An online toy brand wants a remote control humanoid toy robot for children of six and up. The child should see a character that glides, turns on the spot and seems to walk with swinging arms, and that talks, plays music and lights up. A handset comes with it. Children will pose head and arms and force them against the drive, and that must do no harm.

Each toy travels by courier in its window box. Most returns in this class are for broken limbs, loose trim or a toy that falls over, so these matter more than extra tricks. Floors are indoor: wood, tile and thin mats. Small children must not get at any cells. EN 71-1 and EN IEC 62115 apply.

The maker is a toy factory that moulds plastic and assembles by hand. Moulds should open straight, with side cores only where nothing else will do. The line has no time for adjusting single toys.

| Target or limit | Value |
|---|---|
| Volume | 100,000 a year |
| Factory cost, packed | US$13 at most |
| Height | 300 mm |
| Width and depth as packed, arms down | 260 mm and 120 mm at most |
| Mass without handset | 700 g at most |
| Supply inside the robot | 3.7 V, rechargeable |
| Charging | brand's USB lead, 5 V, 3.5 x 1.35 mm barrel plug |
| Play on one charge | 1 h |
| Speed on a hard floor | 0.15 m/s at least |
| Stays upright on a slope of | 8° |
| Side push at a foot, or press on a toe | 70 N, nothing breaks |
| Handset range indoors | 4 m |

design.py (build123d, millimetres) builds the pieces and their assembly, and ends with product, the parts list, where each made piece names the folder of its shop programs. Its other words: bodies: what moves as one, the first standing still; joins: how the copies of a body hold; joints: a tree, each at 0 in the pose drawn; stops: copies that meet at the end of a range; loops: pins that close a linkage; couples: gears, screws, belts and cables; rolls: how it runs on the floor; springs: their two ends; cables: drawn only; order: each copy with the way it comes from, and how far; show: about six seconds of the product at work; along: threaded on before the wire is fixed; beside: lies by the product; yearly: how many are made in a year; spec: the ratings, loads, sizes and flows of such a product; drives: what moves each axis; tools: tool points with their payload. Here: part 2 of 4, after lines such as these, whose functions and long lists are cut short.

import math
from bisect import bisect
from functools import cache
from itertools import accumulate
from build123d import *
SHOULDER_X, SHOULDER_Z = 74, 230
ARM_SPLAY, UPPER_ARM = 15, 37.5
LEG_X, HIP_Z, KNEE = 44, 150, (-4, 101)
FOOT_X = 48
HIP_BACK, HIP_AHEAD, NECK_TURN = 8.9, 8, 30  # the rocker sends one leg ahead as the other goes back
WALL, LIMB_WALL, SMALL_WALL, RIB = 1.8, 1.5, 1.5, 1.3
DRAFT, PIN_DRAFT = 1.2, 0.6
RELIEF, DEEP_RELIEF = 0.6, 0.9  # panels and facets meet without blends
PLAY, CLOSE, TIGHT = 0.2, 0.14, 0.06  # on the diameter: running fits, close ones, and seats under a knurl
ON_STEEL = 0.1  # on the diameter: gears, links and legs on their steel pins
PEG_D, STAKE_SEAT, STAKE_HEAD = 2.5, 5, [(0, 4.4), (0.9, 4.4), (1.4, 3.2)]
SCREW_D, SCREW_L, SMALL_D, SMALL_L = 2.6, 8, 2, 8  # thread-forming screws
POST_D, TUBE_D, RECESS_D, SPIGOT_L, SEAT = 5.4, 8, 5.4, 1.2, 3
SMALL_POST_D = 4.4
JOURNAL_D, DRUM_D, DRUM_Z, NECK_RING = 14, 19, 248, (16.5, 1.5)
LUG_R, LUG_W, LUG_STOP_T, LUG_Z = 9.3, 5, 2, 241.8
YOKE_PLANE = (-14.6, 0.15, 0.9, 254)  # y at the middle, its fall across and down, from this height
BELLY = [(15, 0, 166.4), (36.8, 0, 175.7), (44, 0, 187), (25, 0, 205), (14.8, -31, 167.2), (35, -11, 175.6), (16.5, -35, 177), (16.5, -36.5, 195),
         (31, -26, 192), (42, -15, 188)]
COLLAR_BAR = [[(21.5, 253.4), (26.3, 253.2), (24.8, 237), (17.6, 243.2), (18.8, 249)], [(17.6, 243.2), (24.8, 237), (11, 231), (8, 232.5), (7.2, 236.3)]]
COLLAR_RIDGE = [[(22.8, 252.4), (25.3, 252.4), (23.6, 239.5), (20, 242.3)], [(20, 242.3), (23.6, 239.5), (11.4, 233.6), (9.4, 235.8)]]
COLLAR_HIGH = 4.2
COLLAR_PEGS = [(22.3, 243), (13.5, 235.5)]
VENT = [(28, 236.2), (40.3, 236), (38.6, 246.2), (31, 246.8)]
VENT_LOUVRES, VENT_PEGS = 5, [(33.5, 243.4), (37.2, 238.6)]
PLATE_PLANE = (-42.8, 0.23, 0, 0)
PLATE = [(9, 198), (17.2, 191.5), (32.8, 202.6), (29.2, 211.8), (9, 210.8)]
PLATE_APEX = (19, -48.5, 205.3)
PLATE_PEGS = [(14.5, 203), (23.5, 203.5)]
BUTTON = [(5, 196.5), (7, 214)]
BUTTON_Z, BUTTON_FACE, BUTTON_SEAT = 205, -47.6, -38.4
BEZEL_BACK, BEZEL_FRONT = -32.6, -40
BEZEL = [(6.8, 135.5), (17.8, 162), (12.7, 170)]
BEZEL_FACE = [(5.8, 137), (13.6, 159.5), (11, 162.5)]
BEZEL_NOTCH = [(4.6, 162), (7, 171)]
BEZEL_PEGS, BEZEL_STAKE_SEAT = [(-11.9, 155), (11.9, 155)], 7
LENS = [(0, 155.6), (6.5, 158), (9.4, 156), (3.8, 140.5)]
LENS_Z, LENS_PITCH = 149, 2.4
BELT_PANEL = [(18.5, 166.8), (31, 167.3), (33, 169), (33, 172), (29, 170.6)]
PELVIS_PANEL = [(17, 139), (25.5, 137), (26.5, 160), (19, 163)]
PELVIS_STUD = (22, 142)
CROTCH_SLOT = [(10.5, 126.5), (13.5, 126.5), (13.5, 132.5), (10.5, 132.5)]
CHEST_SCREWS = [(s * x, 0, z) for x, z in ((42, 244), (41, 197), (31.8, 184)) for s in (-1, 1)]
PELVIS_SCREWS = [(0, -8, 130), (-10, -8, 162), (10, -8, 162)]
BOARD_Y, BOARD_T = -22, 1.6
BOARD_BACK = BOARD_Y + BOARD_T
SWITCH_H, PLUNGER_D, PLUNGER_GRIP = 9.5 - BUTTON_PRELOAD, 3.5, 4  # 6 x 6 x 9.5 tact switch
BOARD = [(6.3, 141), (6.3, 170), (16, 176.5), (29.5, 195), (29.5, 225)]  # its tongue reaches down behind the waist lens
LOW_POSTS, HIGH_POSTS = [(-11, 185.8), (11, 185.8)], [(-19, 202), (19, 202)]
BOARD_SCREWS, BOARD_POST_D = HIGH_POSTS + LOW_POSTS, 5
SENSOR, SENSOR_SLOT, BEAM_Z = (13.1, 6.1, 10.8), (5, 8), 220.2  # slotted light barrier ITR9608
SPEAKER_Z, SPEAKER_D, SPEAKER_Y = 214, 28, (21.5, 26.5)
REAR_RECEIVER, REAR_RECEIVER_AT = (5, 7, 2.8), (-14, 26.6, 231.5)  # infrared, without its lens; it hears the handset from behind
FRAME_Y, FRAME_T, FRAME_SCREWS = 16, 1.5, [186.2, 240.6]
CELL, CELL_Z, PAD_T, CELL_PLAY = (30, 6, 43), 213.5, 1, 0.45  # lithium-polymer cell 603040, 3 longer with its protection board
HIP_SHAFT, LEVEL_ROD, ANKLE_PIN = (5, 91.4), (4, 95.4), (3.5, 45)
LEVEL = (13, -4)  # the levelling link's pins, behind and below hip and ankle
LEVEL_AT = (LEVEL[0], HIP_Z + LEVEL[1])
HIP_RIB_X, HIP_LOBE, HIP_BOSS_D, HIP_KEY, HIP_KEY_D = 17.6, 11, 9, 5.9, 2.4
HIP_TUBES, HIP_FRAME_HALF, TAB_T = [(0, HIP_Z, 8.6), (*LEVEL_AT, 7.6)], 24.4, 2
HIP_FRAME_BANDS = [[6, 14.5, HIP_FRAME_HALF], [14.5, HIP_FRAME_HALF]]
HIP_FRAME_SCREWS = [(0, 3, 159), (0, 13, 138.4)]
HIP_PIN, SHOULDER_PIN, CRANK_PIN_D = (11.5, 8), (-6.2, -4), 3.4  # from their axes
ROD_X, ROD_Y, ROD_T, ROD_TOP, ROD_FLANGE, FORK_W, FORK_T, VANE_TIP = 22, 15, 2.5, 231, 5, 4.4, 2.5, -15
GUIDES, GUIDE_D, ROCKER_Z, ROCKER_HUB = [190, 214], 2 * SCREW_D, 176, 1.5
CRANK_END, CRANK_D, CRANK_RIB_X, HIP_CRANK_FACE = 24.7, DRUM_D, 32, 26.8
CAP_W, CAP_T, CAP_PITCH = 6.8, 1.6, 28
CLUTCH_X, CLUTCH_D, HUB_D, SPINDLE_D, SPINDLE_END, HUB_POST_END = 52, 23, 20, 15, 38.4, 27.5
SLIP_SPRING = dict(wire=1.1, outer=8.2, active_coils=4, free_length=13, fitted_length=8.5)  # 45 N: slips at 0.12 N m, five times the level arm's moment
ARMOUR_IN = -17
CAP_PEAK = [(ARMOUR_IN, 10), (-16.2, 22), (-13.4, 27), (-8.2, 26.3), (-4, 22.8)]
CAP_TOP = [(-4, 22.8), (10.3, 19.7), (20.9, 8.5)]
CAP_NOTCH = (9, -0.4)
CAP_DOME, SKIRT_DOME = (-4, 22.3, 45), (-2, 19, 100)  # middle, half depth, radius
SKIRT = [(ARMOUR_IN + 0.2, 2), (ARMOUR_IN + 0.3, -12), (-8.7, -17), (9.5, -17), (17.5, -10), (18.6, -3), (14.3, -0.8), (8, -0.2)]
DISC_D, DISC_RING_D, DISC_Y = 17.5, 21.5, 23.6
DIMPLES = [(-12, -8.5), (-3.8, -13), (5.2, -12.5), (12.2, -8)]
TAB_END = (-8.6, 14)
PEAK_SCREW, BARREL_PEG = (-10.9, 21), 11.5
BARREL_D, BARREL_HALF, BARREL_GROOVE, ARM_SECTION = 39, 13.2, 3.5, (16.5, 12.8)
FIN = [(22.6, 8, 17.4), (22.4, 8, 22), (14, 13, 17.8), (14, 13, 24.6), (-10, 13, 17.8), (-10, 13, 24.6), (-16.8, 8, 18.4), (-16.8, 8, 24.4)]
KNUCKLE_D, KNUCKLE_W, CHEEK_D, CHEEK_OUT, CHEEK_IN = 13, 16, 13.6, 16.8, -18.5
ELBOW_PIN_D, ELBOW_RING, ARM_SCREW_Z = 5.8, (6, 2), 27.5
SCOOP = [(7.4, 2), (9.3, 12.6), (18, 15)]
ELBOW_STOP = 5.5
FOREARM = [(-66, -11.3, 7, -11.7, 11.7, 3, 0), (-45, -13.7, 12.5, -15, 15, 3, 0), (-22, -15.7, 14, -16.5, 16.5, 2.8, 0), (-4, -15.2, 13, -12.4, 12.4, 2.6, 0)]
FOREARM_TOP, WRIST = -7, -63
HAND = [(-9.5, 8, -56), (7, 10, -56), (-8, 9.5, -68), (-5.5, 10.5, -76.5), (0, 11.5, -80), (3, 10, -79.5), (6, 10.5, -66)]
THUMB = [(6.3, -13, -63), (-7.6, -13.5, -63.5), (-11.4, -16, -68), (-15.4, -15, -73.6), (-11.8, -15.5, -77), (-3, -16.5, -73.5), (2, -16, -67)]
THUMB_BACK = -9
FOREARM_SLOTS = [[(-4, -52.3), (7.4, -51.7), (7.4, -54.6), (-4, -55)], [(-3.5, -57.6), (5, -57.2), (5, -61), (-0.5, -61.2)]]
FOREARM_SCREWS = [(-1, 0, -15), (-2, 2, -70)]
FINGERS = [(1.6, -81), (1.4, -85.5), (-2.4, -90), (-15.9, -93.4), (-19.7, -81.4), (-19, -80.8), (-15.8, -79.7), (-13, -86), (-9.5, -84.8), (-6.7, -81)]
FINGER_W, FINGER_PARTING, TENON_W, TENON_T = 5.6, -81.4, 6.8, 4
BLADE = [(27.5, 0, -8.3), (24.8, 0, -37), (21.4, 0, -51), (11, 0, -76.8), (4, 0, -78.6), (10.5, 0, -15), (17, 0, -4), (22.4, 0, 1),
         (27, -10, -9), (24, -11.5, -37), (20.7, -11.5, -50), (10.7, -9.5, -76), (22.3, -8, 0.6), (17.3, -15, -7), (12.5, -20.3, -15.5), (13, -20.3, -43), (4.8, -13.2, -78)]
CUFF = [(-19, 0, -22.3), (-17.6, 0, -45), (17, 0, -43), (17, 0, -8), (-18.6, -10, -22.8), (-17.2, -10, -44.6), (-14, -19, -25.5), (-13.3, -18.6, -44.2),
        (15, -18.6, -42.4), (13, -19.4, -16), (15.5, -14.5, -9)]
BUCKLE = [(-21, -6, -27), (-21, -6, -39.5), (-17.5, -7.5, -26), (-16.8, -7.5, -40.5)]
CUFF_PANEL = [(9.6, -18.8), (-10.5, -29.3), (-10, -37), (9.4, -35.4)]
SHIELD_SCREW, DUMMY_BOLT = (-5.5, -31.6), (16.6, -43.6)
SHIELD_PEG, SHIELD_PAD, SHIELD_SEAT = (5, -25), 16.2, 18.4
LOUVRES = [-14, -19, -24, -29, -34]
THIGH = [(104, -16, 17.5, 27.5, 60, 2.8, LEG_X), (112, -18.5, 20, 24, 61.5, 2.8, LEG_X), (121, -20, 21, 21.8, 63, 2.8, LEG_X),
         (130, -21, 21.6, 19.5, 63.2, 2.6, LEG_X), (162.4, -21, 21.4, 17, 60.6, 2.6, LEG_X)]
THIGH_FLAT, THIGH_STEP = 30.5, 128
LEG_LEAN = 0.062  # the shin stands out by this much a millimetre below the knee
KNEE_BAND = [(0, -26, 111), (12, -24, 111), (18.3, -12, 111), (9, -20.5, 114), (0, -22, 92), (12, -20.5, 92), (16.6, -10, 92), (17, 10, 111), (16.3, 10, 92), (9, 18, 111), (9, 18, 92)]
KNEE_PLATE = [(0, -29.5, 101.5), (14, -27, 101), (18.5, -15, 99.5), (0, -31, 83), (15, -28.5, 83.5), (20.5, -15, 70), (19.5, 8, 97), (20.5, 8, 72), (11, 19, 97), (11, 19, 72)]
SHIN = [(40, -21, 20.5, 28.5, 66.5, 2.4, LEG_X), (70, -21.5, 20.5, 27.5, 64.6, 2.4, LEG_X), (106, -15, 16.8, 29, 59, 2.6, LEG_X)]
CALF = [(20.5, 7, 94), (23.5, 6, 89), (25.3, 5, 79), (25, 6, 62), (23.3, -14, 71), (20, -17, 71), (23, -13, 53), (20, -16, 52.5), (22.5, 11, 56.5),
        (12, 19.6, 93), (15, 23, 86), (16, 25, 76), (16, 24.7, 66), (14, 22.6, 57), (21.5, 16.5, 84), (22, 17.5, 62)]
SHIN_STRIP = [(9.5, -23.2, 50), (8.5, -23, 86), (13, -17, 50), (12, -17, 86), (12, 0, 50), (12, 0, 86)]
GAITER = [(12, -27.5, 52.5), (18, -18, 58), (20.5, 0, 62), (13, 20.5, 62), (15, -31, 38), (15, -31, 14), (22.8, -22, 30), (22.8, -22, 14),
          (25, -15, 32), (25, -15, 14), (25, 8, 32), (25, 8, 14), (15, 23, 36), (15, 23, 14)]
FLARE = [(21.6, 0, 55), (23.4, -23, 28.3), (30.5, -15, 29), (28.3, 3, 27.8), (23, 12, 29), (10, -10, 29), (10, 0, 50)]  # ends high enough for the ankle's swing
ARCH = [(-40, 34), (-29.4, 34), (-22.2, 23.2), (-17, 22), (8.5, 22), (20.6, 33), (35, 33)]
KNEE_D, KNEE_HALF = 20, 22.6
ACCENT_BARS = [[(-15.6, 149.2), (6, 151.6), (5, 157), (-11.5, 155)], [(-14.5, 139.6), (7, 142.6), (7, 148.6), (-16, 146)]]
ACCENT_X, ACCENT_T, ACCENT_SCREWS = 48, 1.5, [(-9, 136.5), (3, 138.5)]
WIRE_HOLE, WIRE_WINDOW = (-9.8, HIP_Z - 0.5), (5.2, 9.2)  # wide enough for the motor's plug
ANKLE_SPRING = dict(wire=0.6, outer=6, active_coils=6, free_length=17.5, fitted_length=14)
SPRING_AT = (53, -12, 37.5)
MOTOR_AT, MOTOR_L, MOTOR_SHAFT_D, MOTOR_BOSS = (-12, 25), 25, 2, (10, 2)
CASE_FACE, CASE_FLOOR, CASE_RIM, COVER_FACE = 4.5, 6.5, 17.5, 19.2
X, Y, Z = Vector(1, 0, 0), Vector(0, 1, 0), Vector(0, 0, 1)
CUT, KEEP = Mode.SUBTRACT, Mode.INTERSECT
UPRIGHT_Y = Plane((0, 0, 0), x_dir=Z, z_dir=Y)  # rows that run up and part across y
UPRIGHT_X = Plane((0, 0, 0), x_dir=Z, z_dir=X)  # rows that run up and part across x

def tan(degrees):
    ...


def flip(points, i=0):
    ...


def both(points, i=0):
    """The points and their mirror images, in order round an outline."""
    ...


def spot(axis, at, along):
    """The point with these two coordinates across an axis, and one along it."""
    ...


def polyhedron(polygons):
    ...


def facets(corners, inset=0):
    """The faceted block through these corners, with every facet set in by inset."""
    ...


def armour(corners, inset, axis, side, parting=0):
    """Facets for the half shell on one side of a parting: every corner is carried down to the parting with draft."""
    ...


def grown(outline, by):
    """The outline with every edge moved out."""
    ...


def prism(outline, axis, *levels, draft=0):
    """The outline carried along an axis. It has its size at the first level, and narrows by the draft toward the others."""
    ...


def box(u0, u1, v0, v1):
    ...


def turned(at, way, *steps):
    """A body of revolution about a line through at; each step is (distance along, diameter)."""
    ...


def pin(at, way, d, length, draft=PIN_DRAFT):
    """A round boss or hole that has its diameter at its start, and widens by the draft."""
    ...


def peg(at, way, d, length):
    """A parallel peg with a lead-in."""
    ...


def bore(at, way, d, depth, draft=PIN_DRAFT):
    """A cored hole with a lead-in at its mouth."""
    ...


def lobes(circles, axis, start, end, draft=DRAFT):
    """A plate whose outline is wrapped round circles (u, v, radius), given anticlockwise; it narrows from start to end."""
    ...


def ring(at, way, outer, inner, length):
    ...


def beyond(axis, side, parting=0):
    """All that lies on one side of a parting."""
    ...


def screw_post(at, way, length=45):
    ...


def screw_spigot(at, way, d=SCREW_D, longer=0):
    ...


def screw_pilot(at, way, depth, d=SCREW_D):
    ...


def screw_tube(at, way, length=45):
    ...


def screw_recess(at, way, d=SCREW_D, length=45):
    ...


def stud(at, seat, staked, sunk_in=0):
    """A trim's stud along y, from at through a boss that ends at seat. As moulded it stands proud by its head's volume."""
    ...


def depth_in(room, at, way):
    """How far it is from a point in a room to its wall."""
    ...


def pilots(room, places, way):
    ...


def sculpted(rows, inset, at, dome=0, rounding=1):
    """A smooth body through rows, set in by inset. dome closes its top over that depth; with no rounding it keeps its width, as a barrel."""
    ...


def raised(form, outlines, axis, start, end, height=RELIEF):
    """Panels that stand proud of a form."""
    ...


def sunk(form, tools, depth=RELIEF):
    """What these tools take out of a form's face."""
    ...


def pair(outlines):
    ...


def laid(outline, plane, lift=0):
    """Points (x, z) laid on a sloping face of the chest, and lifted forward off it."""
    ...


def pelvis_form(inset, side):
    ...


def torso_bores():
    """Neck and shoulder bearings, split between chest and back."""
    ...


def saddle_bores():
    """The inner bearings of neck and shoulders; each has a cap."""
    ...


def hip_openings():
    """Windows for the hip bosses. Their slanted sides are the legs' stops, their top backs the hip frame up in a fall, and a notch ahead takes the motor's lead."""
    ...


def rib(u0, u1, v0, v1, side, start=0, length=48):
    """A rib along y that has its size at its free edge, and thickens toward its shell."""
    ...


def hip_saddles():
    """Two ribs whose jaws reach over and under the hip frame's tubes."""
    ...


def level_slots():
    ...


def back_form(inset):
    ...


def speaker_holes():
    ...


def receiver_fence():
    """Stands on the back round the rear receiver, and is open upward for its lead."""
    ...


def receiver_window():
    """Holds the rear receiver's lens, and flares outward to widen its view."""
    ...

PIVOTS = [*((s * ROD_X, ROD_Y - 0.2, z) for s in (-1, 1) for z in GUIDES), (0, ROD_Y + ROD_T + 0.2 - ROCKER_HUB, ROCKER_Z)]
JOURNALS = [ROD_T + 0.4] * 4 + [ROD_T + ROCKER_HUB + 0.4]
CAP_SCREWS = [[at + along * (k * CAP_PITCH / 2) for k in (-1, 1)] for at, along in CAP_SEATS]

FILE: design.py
@cache
def make_back():
    stop = LUG_R * math.sin(math.radians(NECK_TURN) + math.asin((LUG_W / 2 - 0.04) / LUG_R))
    hollow, cap_posts = back_form(WALL), sum(CAP_SCREWS, [])
    posts = [*HIP_FRAME_SCREWS, *((0, FRAME_Y, z) for z in FRAME_SCREWS)]
    with BuildPart() as room:
        add(hollow)
        add([*(screw_tube(at, -Y) for at in CHEST_SCREWS + PELVIS_SCREWS), *hip_saddles()], mode=CUT)
        add([turned(at, Y, (0, GUIDE_D - 0.6), (0.3, GUIDE_D), (length, GUIDE_D), (length, GUIDE_D + 1.3), (20, GUIDE_D + 1.7)) for at, length in zip(PIVOTS, JOURNALS)], mode=CUT)
        add([*(screw_post(at, Y, 30) for at in posts), *(pin(at, Y, BOARD_POST_D, 30) for at in cap_posts)], mode=CUT)
        add(pin((0, SPEAKER_Y[1] - 2.5, SPEAKER_Z), Y, SPEAKER_D + 2.8, 6) - turned((0, SPEAKER_Y[1], SPEAKER_Z), Y, (-2.6, SPEAKER_D + 0.9), (-2.2, SPEAKER_D + 0.3), (0, SPEAKER_D + PLAY), (0, SPEAKER_D - 3), (4, SPEAKER_D - 3.2)), mode=CUT)
        add([turned((x, FRAME_Y, z), Y, (-2, 2.2), (-1.6, 2.8), (0, 2.8), (0, 4), (15, 4.3)) for x, z in LOW_POSTS], mode=CUT)  # dowels for the cell frame
        add(receiver_fence(), mode=CUT)
        add(rib(-CAP_PITCH / 2, CAP_PITCH / 2, DRUM_Z - 1.1, DRUM_Z + 1.1, 1), mode=CUT)
        for s in (-1, 1):
            add(rib(s * CRANK_RIB_X - 0.7, s * CRANK_RIB_X + 0.7, SHOULDER_Z - CAP_PITCH / 2, SHOULDER_Z + CAP_PITCH / 2, 1), mode=CUT)
            add(rib(*sorted((s * stop, s * (stop + LUG_STOP_T))), LUG_Z, DRUM_Z, 1, 4.5), mode=CUT)
            add(rib(s * ROD_X - 0.65, s * ROD_X + 0.65, HIP_PIN_Z - 6, HIP_PIN_Z + 4, 1, ROD_Y + ROD_T + 0.25), mode=CUT)  # keeps the rod's fork on its pin
    with BuildPart() as back:
        add(back_form(0))
        add([beyond("y", -1), room.part], mode=CUT)
        add([*(screw_tube(at, -Y, 9) for at in PELVIS_SCREWS), *(jaws & beyond("y", -1, 1) for jaws in hip_saddles()), *(screw_spigot(at, Y, SMALL_D) for at in cap_posts)])
        add([*torso_bores(), *saddle_bores(), *hip_openings(), *level_slots(), *speaker_holes(), receiver_window()], mode=CUT)
        add([screw_recess(at, -Y) for at in CHEST_SCREWS + PELVIS_SCREWS], mode=CUT)
        add([bore(at, Y, 0.8 * SCREW_D, depth_in(hollow, at, Y) + 0.3) for at in [*PIVOTS, *posts]], mode=CUT)
        add([screw_pilot(at, Y, min(depth_in(hollow, at, Y), 17), SMALL_D) for at in cap_posts], mode=CUT)
    return back.part


def under_belly():
    return armour(both(BELLY), -0.15, "y", -1).fuse(prism(both([(0, 175.3), (40, 175.3), (40, 190), (0, 190)]), "y", 1, -2, draft=DRAFT))


def light_hole():
    """Lets the lamp shine out, and the handset's infrared in."""
    return prism(grown(LENS_RIM, -RIB - 0.3), "y", -29, BEZEL_BACK - 1, draft=PIN_DRAFT)


@cache
def make_pelvis():
    form = lambda inset: pelvis_form(inset, -1)
    with BuildPart() as room:
        add(form(WALL))
        add([screw_post(at, -Y) for at in PELVIS_SCREWS], mode=CUT)
        add([pin((x, BEZEL_BACK + BEZEL_STAKE_SEAT, z), -Y, PEG_D + 2.2, 7) for x, z in BEZEL_PEGS], mode=CUT)
    with BuildPart() as pelvis:
        add(form(0))
        add(raised(form, pair([PELVIS_PANEL]), "y", -5, -40, DEEP_RELIEF))
        add(sunk(form, [ring((s * PELVIS_STUD[0], -5, PELVIS_STUD[1]), -Y, 4, 2.2, 35) for s in (-1, 1)], 0.1), mode=CUT)
        marks = [*pair([BELT_PANEL, CROTCH_SLOT]), *(box(-4.5, 4.5, z, z + 1.2) for z in (125, 128, 131))]
        add(sunk(form, [prism(mark, "y", -5, -40) for mark in marks], DEEP_RELIEF), mode=CUT)
        add([beyond("y", 1), room.part, under_belly()], mode=CUT)
        add([screw_spigot(at, -Y) for at in PELVIS_SCREWS])
        add([*hip_openings(), light_hole(), *pilots(form(WALL), PELVIS_SCREWS, -Y)], mode=CUT)
        add([bore((x, BEZEL_BACK, z), Y, PEG_D + PLAY + 0.1, BEZEL_STAKE_SEAT + 0.1) for x, z in BEZEL_PEGS], mode=CUT)
    return pelvis.part


@cache
def make_left_collar_bar(staked=True):
    with BuildPart() as bar:
        for outline, ridge in zip(COLLAR_BAR, COLLAR_RIDGE):
            add(facets([*laid(outline, YOKE_PLANE), *laid(grown(outline, -0.1), YOKE_PLANE, 1.6), *laid(ridge, YOKE_PLANE, COLLAR_HIGH)]))
        add([stud(at, STAKE_SEAT, staked, 1.5) for at in laid(COLLAR_PEGS, YOKE_PLANE)])
    return bar.part


@cache
def make_left_vent(staked=True):
    (x0, z0), (x1, _), (x2, z1), (x3, _) = VENT
    with BuildPart() as vent:
        add(facets([*laid(VENT, YOKE_PLANE), *laid(grown(VENT, -0.1), YOKE_PLANE, 1.7)]))
        for k in range(VENT_LOUVRES):
            low, high = (k + 0.15) / VENT_LOUVRES, (k + 0.9) / VENT_LOUVRES
            edge = lambda t, less: [(x0 + (x3 - x0) * t + less, z0 + (z1 - z0) * t), (x1 + (x2 - x1) * t - less, z0 + (z1 - z0) * t)]
            add(facets([*laid(edge(low, 0.5) + edge(high, 0.5), YOKE_PLANE, 1.2), *laid(edge(high - 0.02, 0.7), YOKE_PLANE, 2.8), *laid(edge(low + 0.02, 0.7), YOKE_PLANE, 1.9)]))
        add([stud(at, STAKE_SEAT, staked, 1.2) for at in laid(VENT_PEGS, YOKE_PLANE)])
    return vent.part


def plate_form(inset):
    return facets([*laid(grown(PLATE, 0.1), PLATE_PLANE, -3), *laid(grown(PLATE, -0.15), PLATE_PLANE, 4.2), PLATE_APEX], inset)


@cache
def make_left_chest_plate(staked=True):
    with BuildPart() as room:
        add(plate_form(SMALL_WALL))
        add([pin(at, -Y, PEG_D, 14, DRAFT) for at in laid(PLATE_PEGS, PLATE_PLANE, 0.4)], mode=CUT)
    with BuildPart() as plate:
        add(plate_form(0))
        add([room.part, facets([p for lift in (0, -9) for p in laid(box(1, 45, 180, 220), PLATE_PLANE, lift)])], mode=CUT)
        add([stud(at, STAKE_SEAT, staked, 0.4) for at in laid(PLATE_PEGS, PLATE_PLANE)])
    return plate.part


def button_form(inset):
    (x0, z0), (x1, z1) = BUTTON
    return facets(both([(x0 + 0.1, BUTTON_SEAT + 4, z0 - 0.1), (x1 + 0.1, BUTTON_SEAT + 4, z1 + 0.1), (x0 - 0.2, BUTTON_FACE + 3.2, z0 + 0.2), (x1 - 0.2, BUTTON_FACE + 1.6, z1 - 0.25),
                        (x0 - 0.9, BUTTON_FACE + 2.2, z0 + 1), (x1 - 1, BUTTON_FACE, z1 - 2.2)]), inset)


@cache
def make_button():
    with BuildPart() as button:
        add(button_form(0))
        add(prism(grown(both(BUTTON), 1.4), "y", BUTTON_SEAT + RIB, BUTTON_SEAT, draft=DRAFT))
        add([beyond("y", 1, BUTTON_SEAT + RIB), button_form(RIB)], mode=CUT)
        tip = Vector(0, BOARD_Y - SWITCH_H, BUTTON_Z)  # the stem is pressed on the switch's plunger, down to a shoulder
        add(pin(tip + Y * PLUNGER_GRIP, -Y, PLUNGER_D + 2.2, tip.Y + PLUNGER_GRIP - BUTTON_FACE - 2))
        add([bore(tip + Y * PLUNGER_GRIP, -Y, PLUNGER_D - TIGHT, PLUNGER_GRIP, 0), pin(tip, -Y, 2.6, tip.Y - BUTTON_FACE - 2.4, -PIN_DRAFT)], mode=CUT)
    return button.part


def bezel_form(inset):
    rim = [(x, y, z) for y, less in ((BEZEL_BACK + 3, -0.1), (BEZEL_BACK - 2.5, 0.1)) for x, z in grown(both(BEZEL), -less)]
    return facets([*rim, *((x, BEZEL_FRONT, z) for x, z in both(BEZEL_FACE))], inset)


def lens_window():
    return prism(both(LENS), "y", BEZEL_FRONT + SMALL_WALL + 0.1, BEZEL_FRONT - 1, draft=-20)


@cache
def make_bezel(staked=True):
    with BuildPart() as room:
        add(bezel_form(SMALL_WALL))
        add([pin((x, BEZEL_BACK, z), -Y, PEG_D, 9, DRAFT) for x, z in BEZEL_PEGS], mode=CUT)
    with BuildPart() as bezel:
        add(bezel_form(0))
        add(sunk(bezel_form, [prism(both(BEZEL_NOTCH), "y", BEZEL_BACK - 2.8, BEZEL_FRONT - 1)]), mode=CUT)
        add([beyond("y", 1, BEZEL_BACK), room.part, lens_window()], mode=CUT)
        add([stud((x, BEZEL_BACK, z), BEZEL_STAKE_SEAT, staked) for x, z in BEZEL_PEGS])
    return bezel.part


LENS_FACE = BEZEL_FRONT + SMALL_WALL
LENS_RIM = both([(3.9, 139.4), (10.6, 156.2), (7.2, 159)])


def lens_room():
    return prism(grown(LENS_RIM, -RIB), "y", BEZEL_BACK + 1, LENS_FACE + 1.5, draft=DRAFT)


@cache
def make_lens():
    half = LENS_PITCH / 2
    studs = [(i * half, LENS_Z + k * half) for i in range(-7, 8) for k in range(-6, 7) if (i + k) % 2 == 0]
    studs = [(x, z) for x, z in studs if abs(x) + 1.6 < LENS[3][0] + (z - LENS[3][1]) * 0.36 and z + 1.3 < LENS[0][1] + abs(x) * 0.37]
    with BuildPart() as lens:
        add(prism(LENS_RIM, "y", BEZEL_BACK, LENS_FACE, draft=DRAFT))
        add(lens_room(), mode=CUT)
        add([prism([(x - 1.05, z), (x, z - 1.05), (x + 1.05, z), (x, z + 1.05)], "y", LENS_FACE, LENS_FACE - 0.5, draft=45) for x, z in studs])
    return lens.part


# ---------------------------------------------------------------- the linkage and the fittings of the torso
HIP_PIN_Z, SHOULDER_PIN_Z = HIP_Z + HIP_PIN[1], SHOULDER_Z + SHOULDER_PIN[1]
ROD_TRAVEL = round(HIP_PIN[0] * math.sin(math.radians(HIP_BACK)) - HIP_PIN[1] * (1 - math.cos(math.radians(HIP_BACK))), 1)


@cache
def make_arm_rod():
    """Slides on two posts of the back. Its forks take the hip's and the shoulder's crank pins, its cross slot the rocker's.
    The flanged top carries the slip clutch's torque. If both legs are forced the same way, forks and rocker spring until the hips meet their stops.
    The edge of its vane stands in the hip sensor's beam when the legs are side by side."""
    back, jaw = ROD_Y + ROD_T, CRANK_PIN_D / 2 + 0.1
    with BuildPart() as rod:
        add(prism(both([(2.5, HIP_PIN_Z - 4.8), (2.5, ROCKER_Z - 14), (5, ROCKER_Z - 6), (5, ROD_TOP)]), "y", back, ROD_Y, draft=DRAFT))
        for y, z in ((HIP_PIN[0], HIP_PIN_Z), (SHOULDER_PIN[0], SHOULDER_PIN_Z)):
            add(prism(box(-FORK_W / 2, FORK_W / 2, z - jaw - FORK_T, z + jaw + FORK_T), "y", y - 3, ROD_Y + 0.5, draft=-0.55))
            add(prism(box(-4, 4, z - jaw - 0.04, z + jaw + 0.04), "y", y - 3.1, ROD_Y, draft=0.55), mode=CUT)
            add(prism(box(-4, 4, z - jaw - 0.5, z + jaw + 0.5), "y", y - 3.1, y - 2.3, draft=35), mode=CUT)
        add(prism(box(-0.8, 0.8, SHOULDER_PIN_Z - jaw - 1, SHOULDER_PIN_Z + jaw + 1), "y", SHOULDER_PIN[0] + 3.8, ROD_Y + 0.5, draft=-0.55))
        add(prism(box(-0.7, 0.7, BEAM_Z, SHOULDER_PIN_Z - jaw - 0.8), "y", VANE_TIP, ROD_Y + 0.5, draft=-0.55))
        add([prism(outline, "y", back, back + ROD_FLANGE, draft=PIN_DRAFT) for outline in pair([box(3.6, 5, GUIDES[0], ROD_TOP)])])
        add([lobes([(0, z + s * (ROD_TRAVEL + 0.1), (GUIDE_D + PLAY) / 2) for s in (-1, 1)], "y", ROD_Y, back, 0) for z in GUIDES], mode=CUT)
        add(lobes([(s * 0.5, ROCKER_Z, jaw) for s in (-1, 1)], "y", ROD_Y, back, 0), mode=CUT)
    return rod.part


@cache
def make_rocker():
    with BuildPart() as rocker:
        add(lobes([(-ROD_X, 0, 3), (0, -0.1, 5), (ROD_X, 0, 3), (0, 0.1, 5)], "y", ROD_T, 0))
        add([peg((s * ROD_X, 0, 0), -Y, CRANK_PIN_D, ROD_T + 0.8) for s in (-1, 1)])
        add(pin((0, -ROCKER_HUB, 0), Y, GUIDE_D + 2.8, ROCKER_HUB, DRAFT))
        add(bore((0, ROD_T, 0), -Y, GUIDE_D + PLAY, ROD_T + ROCKER_HUB, 0), mode=CUT)
    return rocker.part


@cache
def make_left_hip_crank():
    """Screwed to the left leg's hip boss, inside the pelvis wall, so that it also holds the leg on."""
    with BuildPart() as crank:
        add([lobes([(0, 0, r), end], "x", HIP_CRANK_FACE, CRANK_END) for r, end in ((4.6, (0, -HIP_LOBE, 4)), (4.3, (*HIP_PIN, 3)))])
        add(peg((CRANK_END, *HIP_PIN), -X, CRANK_PIN_D, FORK_W + 0.8))
        add(peg((HIP_CRANK_FACE, 0, -HIP_KEY), X, HIP_KEY_D, 2.5))
        add([bore((CRANK_END, 0, z), X, d, 3, 0) for z, d in ((0, HIP_SHAFT[0] + ON_STEEL), (-HIP_LOBE, SCREW_D + 0.3))], mode=CUT)
    return crank.part


SLIP_SEAT = HUB_POST_END + SLIP_SPRING["fitted_length"]


def spindle(more):
    """The hub's spindle, which runs in the crank."""
    return pin((CLUTCH_X, 0, 0), -X, SPINDLE_D + more, CLUTCH_X - SPINDLE_END + 2 * more, -PIN_DRAFT)


@cache
def make_shoulder_crank():
    """Its flange is the slip clutch, and holds the arm behind the torso wall. Its bore takes the arm's sideways loads off spring and screw."""
    with BuildPart() as crank:
        add(turned((0, 0, 0), X, (CRANK_END, CRANK_D - 0.9), (CRANK_END + 0.4, CRANK_D - 0.15), (CLUTCH_X - 2.2, CRANK_D + 0.35), (CLUTCH_X - 2.2, CLUTCH_D), (CLUTCH_X, CLUTCH_D)))
        add([pin((SLIP_SEAT, 0, 0), -X, CRANK_D - 3.8, SLIP_SEAT - CRANK_END), spindle(PLAY), turned((CLUTCH_X, 0, 0), -X, (0, SPINDLE_D + 0.9), (0.5, SPINDLE_D))], mode=CUT)
        add(pin((CRANK_END, *SHOULDER_PIN), X, CRANK_PIN_D + 0.1, SLIP_SEAT - CRANK_END + 0.5, 0.55))
        add(peg((CRANK_END, *SHOULDER_PIN), -X, CRANK_PIN_D, FORK_W + 0.8))
        add(bore((SPINDLE_END - 2 * PLAY, 0, 0), -X, POST_D + 0.45, 3, 0), mode=CUT)
    return crank.part


def tab_holes(length):
    return [pin(Vector(at) - Y * (TAB_T + 1), Y, SCREW_D + 0.3, length, 0) for at in HIP_FRAME_SCREWS]


def hip_frame_bands(way):
    """Slots that open up (1) and down (-1) in turn make each bore, so that it has no draft. Each has an axis, a diameter and two ends."""
    slots = []
    for (y, z, _), (d, _), bands in zip(HIP_TUBES, (HIP_SHAFT, LEVEL_ROD), HIP_FRAME_BANDS):
        ends = [-x for x in bands[::-1]] + bands
        slots += [(y, z, d + ON_STEEL, x0, x1) for x0, x1 in list(zip(ends, ends[1:]))[way > 0::2]]
    return slots


@cache
def make_hip_frame():
    """Carries hip shaft and level rod in closed bores, so that the two legs go into the back as one unit."""
    half = HIP_FRAME_HALF
    with BuildPart() as frame:
        add([turned((0, y, z), X, (-half, 0), (0.1 - half, d), (half - 0.1, d), (half, 0)) for y, z, d in HIP_TUBES])
        add(prism([(0, HIP_Z - 1.2), (LEVEL[0], LEVEL_AT[1] - 1), (LEVEL[0], LEVEL_AT[1] + 1.2), (0, HIP_Z + 1)], "x", 0.5 - half, half - 0.5))
        for (_, y, z), (_, root, _) in zip(HIP_FRAME_SCREWS, HIP_TUBES):
            add(prism(grown(box(-4.5, 4.5, y - TAB_T, y), abs(z - root) * tan(0.55)), "z", root, z + math.copysign(3.4, z - root), draft=0.55))
        for way in (1, -1):
            for y, z, d, x0, x1 in hip_frame_bands(way):
                slot = [(y, z, d / 2), (y, z + 8 * way, d / 2 + 8 * tan(PIN_DRAFT))]
                add(lobes(slot, "x", x0, x1, 0), mode=CUT)
                for end in (x for x in (x0, x1) if abs(x) == half):
                    add(lobes(slot, "x", end - math.copysign(0.4, end), end + math.copysign(0.1, end), -40), mode=CUT)
        add(tab_holes(TAB_T + 2), mode=CUT)
    return frame.part


@cache
def make_bearing_cap():
    """Keeps an arm or the head in the back while the chest is off, and is half of its inner bearing."""
    ears, outer = [Vector(0, 0, k * CAP_PITCH / 2) for k in (-1, 1)], DRUM_D + PLAY + 2 * CAP_T
    with BuildPart() as cap:
        add(pin((-CAP_W, 0, 0), X, outer, 2 * CAP_W, 0))
        add(prism(box(0.3 - CAP_W / 2, CAP_W / 2 - 0.3, -outer, outer), "y", 0, -outer, draft=PIN_DRAFT), mode=KEEP)
        add(lobes([(0, at.Z, CAP_W / 2) for at in ears], "y", 0, -SEAT))
        add(pin((-CAP_W, 0, 0), X, DRUM_D + PLAY, 2 * CAP_W, 0), mode=CUT)
        add([shape for at in ears for shape in (bore(at, -Y, SMALL_POST_D + ON_STEEL, SPIGOT_L, 0), pin(at, -Y, SMALL_D + 0.3, SEAT, 0))], mode=CUT)
    return cap.part


def post_cores():
    return [pin((x, FRAME_Y, z), -Y, 3, FRAME_Y - BOARD_BACK - 10, -0.55) for x, z in BOARD_SCREWS]


@cache
def make_cell_frame():
    """Clamps the speaker by its magnet, holds the rear receiver down, is the cell's pocket, and carries the main board on four hollow posts."""
    w, _, h = CELL
    face = FRAME_Y - FRAME_T
    with BuildPart() as frame:
        pocket = grown(box(-w / 2, w / 2, CELL_Z - h / 2, CELL_Z + h / 2), CELL_PLAY)
        add(prism(grown(pocket, 1.25), "y", FRAME_Y, face - 5.5, draft=PIN_DRAFT))
        add(lobes([(0, z, 3.6) for z in FRAME_SCREWS], "y", FRAME_Y, face))
        add(lobes([(*LOW_POSTS[0], 3.7), (*LOW_POSTS[1], 3.7), (0, CELL_Z, 14)], "y", FRAME_Y, face))
        add([pin((x, BOARD_BACK, z), Y, BOARD_POST_D, face - BOARD_BACK, 0.55) for x, z in BOARD_SCREWS])
        add([prism(box(*sorted((x, math.copysign(w / 2 + 1, x))), z - 2.2, z + 2.2), "y", face, face - 5.5, draft=PIN_DRAFT) for x, z in HIGH_POSTS])
        add(prism(pocket, "y", face, face - 6, draft=-PIN_DRAFT), mode=CUT)
        add(pin((0, SPEAKER_Y[0], SPEAKER_Z), -Y, 12, SPEAKER_Y[0] - FRAME_Y) - pin((0, FRAME_Y, SPEAKER_Z), Y, 9.6, 7))
        tip = Vector(REAR_RECEIVER_AT) - Y * REAR_RECEIVER[2]
        add(pin(tip, -Y, 3, tip.Y - FRAME_Y + 0.5))
        add([bore((0, face, z), Y, SCREW_D + 0.3, 2, 0) for z in FRAME_SCREWS], mode=CUT)
        add([*post_cores(), *(bore((x, BOARD_BACK, z), Y, 0.8 * SMALL_D, 8.5) for x, z in BOARD_SCREWS)], mode=CUT)
    return frame.part


@cache
def make_main_board():
    with BuildPart() as board:
        with BuildSketch() as outline:
            Polygon(*[(x, z - BUTTON_Z) for x, z in both(BOARD)], align=None)
            fillet(outline.vertices().filter_by(lambda v: abs(v.X) < BOARD[2][0] - 1), 1)
            with Locations([(x, z - BUTTON_Z) for x, z in BOARD_SCREWS]):
                Circle(1.1, mode=CUT)
        extrude(amount=BOARD_T)
    return board.part


# ================================================================ arm
def dome(size, inset, side):
    x, depth, radius = size
    return Solid.make_sphere(radius - inset, Plane((x, side * (depth - radius), 0), x_dir=Y * -side, z_dir=Z))

def cap_prism(inset, side):
    """The cap's outline carried from the parting to one side, with draft. With an inset it is the room, which is open outward."""
    def outline(y, less):
        points = grown([(ARMOUR_IN, -3), *CAP_PEAK, *CAP_TOP[1:], CAP_NOTCH, (0, -3)], -less)
        if inset:
            points[7:9] = (25, 0.5), (14, -0.5)
        p = [Vector(u, y, w) for u, w in points]
        return Wire([Edge.make_line(p[0], p[1]), Edge.make_spline(p[1:6]), Edge.make_spline(p[5:8]) if not inset else Edge.make_spline([*p[5:7], spot("y", grown([(ARMOUR_IN, -3), *CAP_PEAK, *CAP_TOP[1:], CAP_NOTCH, (0, -3)], -less)[7], y), p[7]]),
                     *(Edge.make_line(a, b) for a, b in zip(p[7:], p[8:] + p[:1]))])
    return Solid.make_loft([outline(-side, inset), outline(side * 25, inset + 26 * tan(DRAFT))], ruled=True)


def cap_form(inset, side):
    return cap_prism(0, side) & dome(CAP_DOME, inset, side)


def armour_room(inset, side):
    with BuildPart() as room:
        add(cap_prism(inset, side) & dome(CAP_DOME, inset, side))
        add(prism(box(ARMOUR_IN + inset + 0.1, 24, -24, 3), "y", -side, side * 25, draft=DRAFT) & dome(SKIRT_DOME, inset, side))
        add(pin((0, side * (DISC_Y - 0.2 - inset), 0), Y * -side, DISC_D - 0.6 - 2 * inset, 8, DRAFT))
    return room.part


HUB_NECK = ARMOUR_IN + SHOULDER_X
HUB_FLANGE = HUB_NECK + LIMB_WALL + 0.5
HEXAGON = [((HUB_D + 0.4) / math.sqrt(3) * math.sin(k * math.pi / 3), (HUB_D + 0.4) / math.sqrt(3) * math.cos(k * math.pi / 3)) for k in range(6)]
ARMOUR_SCREWS = [(0, 0, 0), (PEAK_SCREW[0], 0, PEAK_SCREW[1])]


def hub_seat():
    return [pin((ARMOUR_IN - 4, 0, 0), X, HUB_D + PLAY, 5, 0), prism(grown(HEXAGON, 0.1), "x", ARMOUR_IN - 0.2, ARMOUR_IN + 4)]


@cache
def armour_half(side):
    """Front (-1) or rear (1) half of the left shoulder's armour."""
    way = Y * side
    splay = math.radians(ARM_SPLAY)
    with BuildPart() as room:
        add(armour_room(LIMB_WALL, side))
        add([(screw_post if side < 0 else screw_tube)(at, -Y) for at in ARMOUR_SCREWS], mode=CUT)
        if side < 0:
            add([prism(box(-a, a, -b, b), "y", -BARREL_HALF + 3, -25, draft=-PIN_DRAFT) for a, b in ((4.1, 0.55), (0.55, 4.1))], mode=CUT)
            add(rib(ARMOUR_IN, PEAK_SCREW[0] - 2, PEAK_SCREW[1] - 1.5, PEAK_SCREW[1] + 1.5, side), mode=CUT)
        else:
            u, w = PEAK_SCREW  # the tube there fills the peak
            add(prism([(u - 8, w - 1), (u + 3, w - 1), (u + 9, w + 4), (u + 9, w + 9), (u - 8, w + 9)], "y", -1, 25, draft=-PIN_DRAFT), mode=CUT)
        add(pin((-BARREL_PEG * math.sin(splay), side * (BARREL_HALF - 3), BARREL_PEG * math.cos(splay)), way, 3.2, 15), mode=CUT)
    cap = lambda inset: dome(CAP_DOME, inset, side)
    with BuildPart() as half:
        add(cap_form(0, side))
        add(prism(SKIRT, "y", -side, side * 25, draft=DRAFT) & dome(SKIRT_DOME, 0, side))
        add(turned((ARMOUR_IN, 0, 0), -X, (-1.5, 26), (1, 26), (1.8, 24.5), (2.2, 0)))
        add(prism(box(ARMOUR_IN + 0.1, ARMOUR_IN + LIMB_WALL + 0.4, -20.5, -5), "y", -side, side * 9, draft=DRAFT))
        add(cap(-RELIEF) & lobes([(0, 0, 3.6), (*TAB_END, 3.6)], "y", side * 15, side * 25, 0))
        add(sunk(cap, [lobes([(-3, 5, 1.8), (*TAB_END, 1.8)], "y", side * 15, side * 25, 0)], 0.1), mode=CUT)
        border = [[(-14.6, 0), (-14.6, 12), (-13.9, 12), (-13.9, 0.7), (-9, 0.7), (-9, 0)], [(9.6, 2.6), (18, 8.9), (17.5, 9.6), (9.1, 3.3)]]
        add(sunk(cap, [prism(line, "y", side * 10, side * 25) for line in border], 0.4), mode=CUT)
        add(cap(-RELIEF) & (pin((0, side * 15, 0), way, DISC_RING_D, 10, 0) & beyond("z", 1, 1.6)))
        add(turned((0, 0, 0), way, (16.5, DISC_D + 1), (DISC_Y - 1, DISC_D), (DISC_Y - 0.2, DISC_D - 2), (DISC_Y, 0)))
        add(sunk(lambda inset: dome(SKIRT_DOME, inset, side), [pin((u, side * 14, w), way, 2.6, 8, 3) for u, w in DIMPLES]), mode=CUT)
        add([beyond("y", -side), room.part], mode=CUT)
        add(hub_seat(), mode=CUT)
        if side < 0:
            add([screw_spigot(at, -Y) for at in ARMOUR_SCREWS])
            add(pilots(armour_room(LIMB_WALL, side), ARMOUR_SCREWS, -Y), mode=CUT)
        else:
            add([screw_recess(at, -Y) for at in ARMOUR_SCREWS], mode=CUT)
    return half.part


def hub_room():
    return turned((0, 0, 0), X, (SPINDLE_END + 2, SPINDLE_D - 4.3), (CLUTCH_X + 2, SPINDLE_D - 4), (CLUTCH_X + 2.5, HUB_D - 4), (HUB_FLANGE + 3, HUB_D - 3.6))


@cache
def make_shoulder_hub():
    with BuildPart() as hub:
        add(turned((0, 0, 0), X, (CLUTCH_X, HUB_D - 0.7), (CLUTCH_X + 0.3, HUB_D - 0.16), (HUB_FLANGE, HUB_D), (HUB_FLANGE, HUB_D + 5.9), (HUB_FLANGE + 1.8, HUB_D + 6)))
        add(prism(HEXAGON, "x", HUB_FLANGE, HUB_NECK, draft=PIN_DRAFT))
        add(spindle(0) & turned((SPINDLE_END, 0, 0), X, (0, SPINDLE_D - 1.1), (2, SPINDLE_D + 2.9), (20, SPINDLE_D + 2.9)))
        add(turned((0, 0, 0), X, (HUB_POST_END, POST_D - 0.6), (HUB_POST_END + 0.3, POST_D), (SPINDLE_END + 0.3, POST_D + 0.24)))  # the spring's post
        add(hub_room(), mode=CUT)
        add(bore((HUB_POST_END, 0, 0), X, 0.8 * SCREW_D, SPINDLE_END - HUB_POST_END + 0.3), mode=CUT)
    return hub.part


@cache
def upper_arm_form(inset, side):
    r, half, cheek = BARREL_D / 2 - inset, BARREL_HALF - inset, (CHEEK_OUT if side > 0 else -CHEEK_IN) - inset
    with BuildPart() as barrel:
        with BuildSketch(Plane.XY.offset(UPPER_ARM)) as profile:
            Polygon((0, -half), (r, 0.9 - half), (r, half - 0.9), (0, half), align=None)
            fillet(profile.vertices().group_by(Axis.X)[-1], 5 - inset)
        revolve(axis=Axis((0, 0, UPPER_ARM), Y))
    with BuildPart() as arm:
        with BuildSketch(Plane.XY.offset(1)):
            Ellipse(ARM_SECTION[0] - inset, ARM_SECTION[1] - inset)
        extrude(amount=21)
        add(prism(grown(both([(4, -3), *SCOOP, (18, 30)]), -inset), "x", 0, -25, 25, draft=DRAFT), mode=KEEP)
        add([barrel.part, armour(both(FIN, 1), inset, "x", side)])
        add(lobes([(0, 0, CHEEK_D / 2 - inset), (0, 2.5, CHEEK_D / 2 - inset)], "x", -side, side * cheek))
        flat = Plane((0, 0, UPPER_ARM), z_dir=Vector(math.cos(math.radians(ARM_SPLAY)), 0, -math.sin(math.radians(ARM_SPLAY))))
        add(Solid.make_box(80, 80, 20, Plane(flat.from_local_coords((-40, -40, HUB_FLANGE + 2 - SHOULDER_X + inset - 20)), x_dir=flat.x_dir, z_dir=flat.z_dir)) & beyond("z", 1, 25.5 - inset), mode=CUT)
    return arm.part


def upper_arm_notches():
    """The gap for the forearm's knuckle, and the holes for the armour's post and pegs."""
    gap = KNUCKLE_W / 2 + 0.2
    return [prism(box(-12, 12, -10, ELBOW_STOP), "x", 0, -gap, gap, draft=PIN_DRAFT), pin((-gap, 0, 0), X, KNUCKLE_D + 0.8, 2 * gap, 0),
            pin((0, -16, UPPER_ARM), Y, TUBE_D + 0.55, 32, 0), pin((0, -16, UPPER_ARM + BARREL_PEG), Y, 3.5, 32, 0)]


ELBOW_RING_SEAT = PLAY - KNUCKLE_W / 2 - 0.825 * ELBOW_RING[1]  # the ring pushes the knuckle across its play, against the outer cheek
ARM_SCREWS = [(ELBOW_RING_SEAT, 0, 0), (0, 0, ARM_SCREW_Z)]


@cache
def upper_arm_half(side):
    """Outer (1) or inner (-1) half; both arms take the same two. The outer half's post is the elbow's pin."""
    with BuildPart() as room:
        add(upper_arm_form(SMALL_WALL, side))
        if side > 0:
            add(screw_post(ARM_SCREWS[1], X), mode=CUT)
            add([prism(outline, "x", KNUCKLE_W / 2 + 0.6, 20, draft=-0.55) for outline in (box(-0.6, 0.6, -8, 12), box(-8, 8, -0.6, 0.6))], mode=CUT)  # ribs round the elbow's pin
        else:
            add([screw_tube(ARM_SCREWS[1], X), pin(ARM_SCREWS[0], -X, CHEEK_D - 2, 12)], mode=CUT)
    with BuildPart() as half:
        add(upper_arm_form(0, side))
        add([beyond("x", -side), room.part], mode=CUT)
        add(upper_arm_notches(), mode=CUT)
        if side > 0:
            add([ring((0, s * BARREL_GROOVE, UPPER_ARM), Y * s, BARREL_D + 2, BARREL_D - 1, 0.9) & beyond("z", 1, 26) for s in (-1, 1)], mode=CUT)
            add(pin(ARM_SCREWS[0], X, ELBOW_PIN_D - 0.25, CHEEK_OUT - 1 - ELBOW_RING_SEAT, 0.5))
            add([screw_spigot(at, X) for at in ARM_SCREWS])
            add([screw_pilot(ARM_SCREWS[0], X, 22), *pilots(upper_arm_form(SMALL_WALL, side), ARM_SCREWS[1:], X)], mode=CUT)
        else:
            add([screw_recess(at, X) for at in ARM_SCREWS], mode=CUT)
            add(pin((ELBOW_RING_SEAT - SEAT - 2, 0, 0), -X, CHEEK_D - 5.5, 6, DRAFT), mode=CUT)
    return half.part


@cache
def sleeve_form(inset):
    return sculpted(FOREARM, inset, UPRIGHT_Y)


@cache
def forearm_form(inset, side):
    with BuildPart() as form:
        add(sleeve_form(inset))
        add(prism(box(-25, 25, WRIST + inset, FOREARM_TOP - inset), "y", 0, -25, 25, draft=DRAFT), mode=KEEP)
        add(armour(both(HAND, 1), inset, "y", side))
        if side < 0:
            add(armour(THUMB, inset, "y", side))
    return form.part


def behind_thumb():
    """The grip between thumb and palm."""
    return prism([(-8.3, WRIST - 0.6), (-20, WRIST - 0.6), (-20, -84), (-4.9, -84), (-6, -76.3), (-8.3, -68)], "y", 1, THUMB_BACK, draft=DRAFT)


def forearm_notches():
    """The elbow's bore, and the mortise for the fingers."""
    (x, _, z), half = FOREARM_SCREWS[1], TENON_W / 2 + 0.1
    mortise = [(x + half, -83), (x + half, z + 4.6), (x - half, z + 4.6), (x - half, z - 4), (x - half - 2, z - 4), (x - half - 2, -83)]
    return [pin((-10, 0, 0), X, ELBOW_PIN_D + 0.25, 20, 0), prism(mortise, "y", -TENON_T / 2 - 0.1, TENON_T / 2 + 0.1)]


@cache
def forearm_half(side):
    """Front (-1) or rear (1) half of the left forearm."""
    way, w = Y * side, KNUCKLE_W / 2
    posts = [FOREARM_SCREWS[0], Vector(FOREARM_SCREWS[1]) + Y * (side - 1) * TENON_T / 2]
    with BuildPart() as room:
        add(forearm_form(SMALL_WALL, side))
        add([(screw_post if side < 0 else screw_tube)(at, -Y) for at in posts], mode=CUT)
        add([pin((x, side * 10, z), way, PEG_D + 2.4, 9) for x, z in (SHIELD_SCREW, SHIELD_PEG)], mode=CUT)
    with BuildPart() as knuckle:
        add(pin((-w - 1, 0, 0), X, KNUCKLE_D, KNUCKLE_W + 2, 0))
        add(prism(box(-4.4, 4.4, FOREARM_TOP - 1, 0), "x", -w - 1, w + 1))
        if side > 0:
            add(prism([(0, FOREARM_TOP - 1), (10, FOREARM_TOP - 1), (8, ELBOW_STOP - 0.12), (0, ELBOW_STOP + 0.03)], "x", -w - 1, w + 1))  # stop
        add(prism(box(-w, w, -12, 12), "y", 0, -12, 12, draft=PIN_DRAFT), mode=KEEP)
        hub = pin((-w, 0, 0), X, ELBOW_PIN_D + 3, KNUCKLE_W, 0)
        add([prism(box(x0, x1, z0, z1), "y", side * 1.4, side * 12, draft=-PIN_DRAFT) - hub
             for x0, x1 in ((-w + 1.6, -0.9), (0.9, w - 1.6)) for z0, z1 in ((FOREARM_TOP + 0.3, -0.7), (0.9, 8 if side < 0 else ELBOW_STOP - SMALL_WALL))], mode=CUT)
    with BuildPart() as half:
        pad = Vector(SHIELD_SCREW[0], side * SHIELD_PAD, SHIELD_SCREW[1])
        add([forearm_form(0, side), knuckle.part, pin(pad, -way, POST_D, 1.2, 5)])
        add(sunk(sleeve_form, [prism(slot, "y", side * 5, side * 20) for slot in FOREARM_SLOTS]), mode=CUT)
        add([beyond("y", -side), room.part], mode=CUT)
        add(forearm_notches(), mode=CUT)
        add([bore(pad, -way, 0.8 * SMALL_D, 7, 0), pin((SHIELD_PEG[0], side * 9.5, SHIELD_PEG[1]), way, PEG_D + CLOSE, 9, 0)], mode=CUT)
        if side < 0:
            add(behind_thumb(), mode=CUT)
            add([screw_spigot(FOREARM_SCREWS[0], -Y), screw_spigot(FOREARM_SCREWS[1], -Y, SMALL_D, TENON_T)])
            add([*pilots(forearm_form(SMALL_WALL, side), FOREARM_SCREWS[:1], -Y), screw_pilot(FOREARM_SCREWS[1], -Y, 9, SMALL_D)], mode=CUT)
        else:
            add([screw_recess(at, -Y, d) for at, d in zip(FOREARM_SCREWS, (SCREW_D, SMALL_D))], mode=CUT)
    return half.part


def finger_room():
    return [facets([(x, s * y, z) for x, z in ((-1.3, -80), (-1.4, -85), (-3.8, -88.2), (-11, -89.8), (-11.4, -80)) for y in (TENON_T / 2 + (z + 90) * -0.02 + 0.2, 2 * FINGER_W - 2 + (z + 90) * 0.02)]) for s in (-1, 1)]


def finger_flanks():
    return prism(box(-25, 6, -2 * FINGER_W, 2 * FINGER_W), "z", FINGER_PARTING, -96, -78, draft=DRAFT)


def tenon_eye():
    return pin((FOREARM_SCREWS[1][0], -TENON_T, FOREARM_SCREWS[1][2]), Y, SMALL_POST_D + PLAY, 2 * TENON_T, 0)


@cache
def make_fingers():
    x, _, z = FOREARM_SCREWS[1]
    with BuildPart() as fingers:
        for k in (-1.5, -0.5, 0.5, 1.5):
            y, short = k * FINGER_W, 0.7 * (abs(k) > 1)
            outline = [(u + short * (u < -15), w + short * (w < -89)) for u, w in FINGERS]
            rings = [[Vector(u, y + t * FINGER_W / 2, w) for u, w in grown(outline, -less)] for t, less in ((-1.02, 0.7), (-0.75, 0), (0.75, 0), (1.02, 0.7))]
            add(polyhedron([rings[0], rings[-1], *([a[i - 1], a[i], b[i], b[i - 1]] for a, b in zip(rings, rings[1:]) for i in range(len(a)))]))
        add(finger_flanks(), mode=KEEP)
        add(finger_room(), mode=CUT)
        add(prism(box(x - TENON_W / 2, x + TENON_W / 2, -TENON_T / 2, TENON_T / 2), "z", FINGER_PARTING - 1, z + 4, draft=0.55))  # tenon
        add(tenon_eye(), mode=CUT)
    return fingers.part


@cache
def shield_form(inset):
    return armour(BLADE, inset, "y", -1).fuse(armour(CUFF, inset, "y", -1))


def shield_notches():
    """Room for the forearm and the hand, and for the upper arm's outer knuckle."""
    return [sleeve_form(-0.25), armour(both(HAND, 1), -0.25, "y", -1), prism([(0, -8.5), (5.5, -8), (7.6, 3), (-7.6, 3), (-5.5, -8)], "x", 10, 30),
            prism([(2, -72), (8, -72), (11, -60), (2, -60)], "y", 1, -9.5, draft=DRAFT)]


@cache
def make_shield_half_a():
    """The left shield's front half; turned round, it is the right shield's rear half."""
    with BuildPart() as room:
        add(shield_form(SMALL_WALL))
        add(shield_notches())
    with BuildPart() as shield:
        add([shield_form(0), armour(BUCKLE, 0, "y", -1)])
        add(raised(shield_form, [CUFF_PANEL], "y", -10, -25, 0.9))
        louvres = [[(14.8, z - 1.6), (18.6, z + 1.6), (18.6, z - 2), (14.8, z - 5.2)] for z in LOUVRES]
        seams = [[(22.6, -4), (24.6, -11), (23, -25), (22.3, -25), (23.8, -11), (21.9, -4.3)], [(19.3, -51.5), (10.5, -66), (10, -65.5), (18.8, -51)]]
        add(sunk(shield_form, [prism(outline, "y", -10, -25) for outline in louvres + seams]), mode=CUT)
        x, z = DUMMY_BOLT
        cross = [prism(box(x - a, x + a, z - b, z + b), "y", -10, -25) for a, b in ((1, 0.35), (0.35, 1))]
        add(sunk(shield_form, [ring((x, -10, z), -Y, 4.8, 3.4, 15), cross[0].fuse(cross[1])]), mode=CUT)
        add([beyond("y", 1), room.part], mode=CUT)
        pad, floor = Vector(SHIELD_SCREW[0], -SHIELD_PAD, SHIELD_SCREW[1]), SHIELD_SEAT - SHIELD_PAD
        add([peg((SHIELD_PEG[0], -SHIELD_SEAT, SHIELD_PEG[1]), Y, PEG_D, 7), pin(pad, -Y, POST_D + 0.6, floor, DRAFT)])
        add(turned(pad, -Y, (0, SMALL_D + 0.3), (floor, SMALL_D + 0.3), (floor, 4.6), (6, 4.8)), mode=CUT)
    return shield.part


# ================================================================ leg
def on_shin(corners):
    return [(LEG_X + LEG_LEAN * (KNEE[1] - max(z, 36)) + x, y, z) for x, y, z in corners]


@cache
def thigh_form(inset):
    return sculpted(THIGH, inset, UPRIGHT_X, dome=24.5, rounding=0.7)


@cache
def leg_form(inset, side):
    with BuildPart() as form:
        add(thigh_form(inset))
        if side < 0:
            add(prism(grown([(THIGH_FLAT, 170), (10, 170), (10, THIGH_STEP - 20.5), (THIGH_FLAT, THIGH_STEP)], inset), "y", -30, 30), mode=CUT)
        add(sculpted(SHIN, inset, UPRIGHT_X))
        add([armour(on_shin(both(c)), inset, "x", side, LEG_X) for c in (KNEE_BAND, KNEE_PLATE, SHIN_STRIP, CALF, GAITER)])
        add(armour(on_shin(FLARE if side > 0 else flip(FLARE)), inset, "x", side, LEG_X))
        d, x = KNEE_D - 2 * inset, KNEE_HALF - inset
        add(turned((LEG_X, *KNEE), X * side, (0, d + 1.5), (x - 3.5, d), (x - 1.5, d - 3), (x, d - 10)))
    return form.part


def ankle_arch():
    return prism([*ARCH, (35, 5), (-40, 5)], "x", LEG_X, LEG_X - 40, LEG_X + 40, draft=PIN_DRAFT)


def accent_windows():
    return [prism(grown(bar, 0.25), "x", ACCENT_X + 1, 68, draft=PIN_DRAFT) for bar in ACCENT_BARS]


def hip_holes():
    """In the thigh's flat: for the level rod to swing in, and for the motor's lead with its plug."""
    ends = [(y, HIP_Z + z, LEVEL_ROD[0] / 2 + 0.4) for degrees in (-HIP_BACK, HIP_AHEAD) for _, y, z in swung([(0, *LEVEL)], degrees, 0)]
    (y, z), (w, h) = WIRE_HOLE, WIRE_WINDOW
    return [lobes(circles, "x", THIGH_FLAT + 2, THIGH_FLAT - 1, -PIN_DRAFT) for circles in (ends, [(y, z + s * (h - w) / 2, w / 2) for s in (-1, 1)])]


def hip_socket():
    """Takes the hip shaft, and reaches on into the outer half."""
    end = HIP_SHAFT[1] / 2 + 1.8
    return pin((end, 0, HIP_Z), -X, HIP_BOSS_D - 0.6, end - THIGH_FLAT)


def spring_guide(side):
    """The outer half has a channel with the ankle spring's seat, and a ramp that squeezes the spring as it is pushed in. A finger of the inner half shuts it."""
    x, y, z = SPRING_AT
    r, roof, free = ANKLE_SPRING["outer"] / 2 + 0.25, z + ANKLE_SPRING["fitted_length"] + 0.08, z + ANKLE_SPRING["free_length"]
    fin = lambda y0, y1, z0, z1, start: prism(box(y + y0, y + y1, z0, z1), "x", start, LEG_X + side * 32, draft=-0.55)
    if side < 0:
        return fin(-0.6, 0.6, z + 6, roof - 2, x - r)
    ramp = fin(-0.6, 0.6, roof + 0.05, free + 1.6, LEG_X) - prism([(LEG_X - 1, roof - 1), (x - r + 1.4, roof - 1), (LEG_X - 1, free + 1.2)], "y", y - 2, y + 2)
    return fin(-r - 0.5, r + 0.5, roof, roof + 1.2, x - r).fuse(ramp, fin(-0.5, 0.5, z + 6, roof + 0.5, x + r), *(fin(*sorted((s * r, s * (r + 1.1))), z + 5, roof + 2, LEG_X) for s in (-1, 1)))


def motor_relief(side):
    """Room for the motor's rear boss, which nears the shin's slanted front as the leg swings back."""
    (d, high), (_, y, z) = MOTOR_BOSS, swung([(0, *MOTOR_AT)], -HIP_BACK)[0]
    return pin((FOOT_X + side * (MOTOR_L + high - CASE_FACE + 0.4), y, z), X * -side, d + 0.6, high)


def hip_bores():
    """The shaft's bore has draft: the leg runs on its narrow end, and on the hip crank's bore."""
    z, depth = HIP_Z - HIP_LOBE, HIP_SHAFT[1] / 2 + 0.3 - HIP_CRANK_FACE
    return [bore((HIP_CRANK_FACE, 0, HIP_Z), X, HIP_SHAFT[0] + ON_STEEL + 2 * (depth - 2) * tan(0.55), depth, 0.55), bore((HIP_CRANK_FACE, 0, z), X, 0.8 * SCREW_D, 9),
            bore((HIP_CRANK_FACE, 0, HIP_Z - HIP_KEY), X, HIP_KEY_D + CLOSE, 4, 0)]
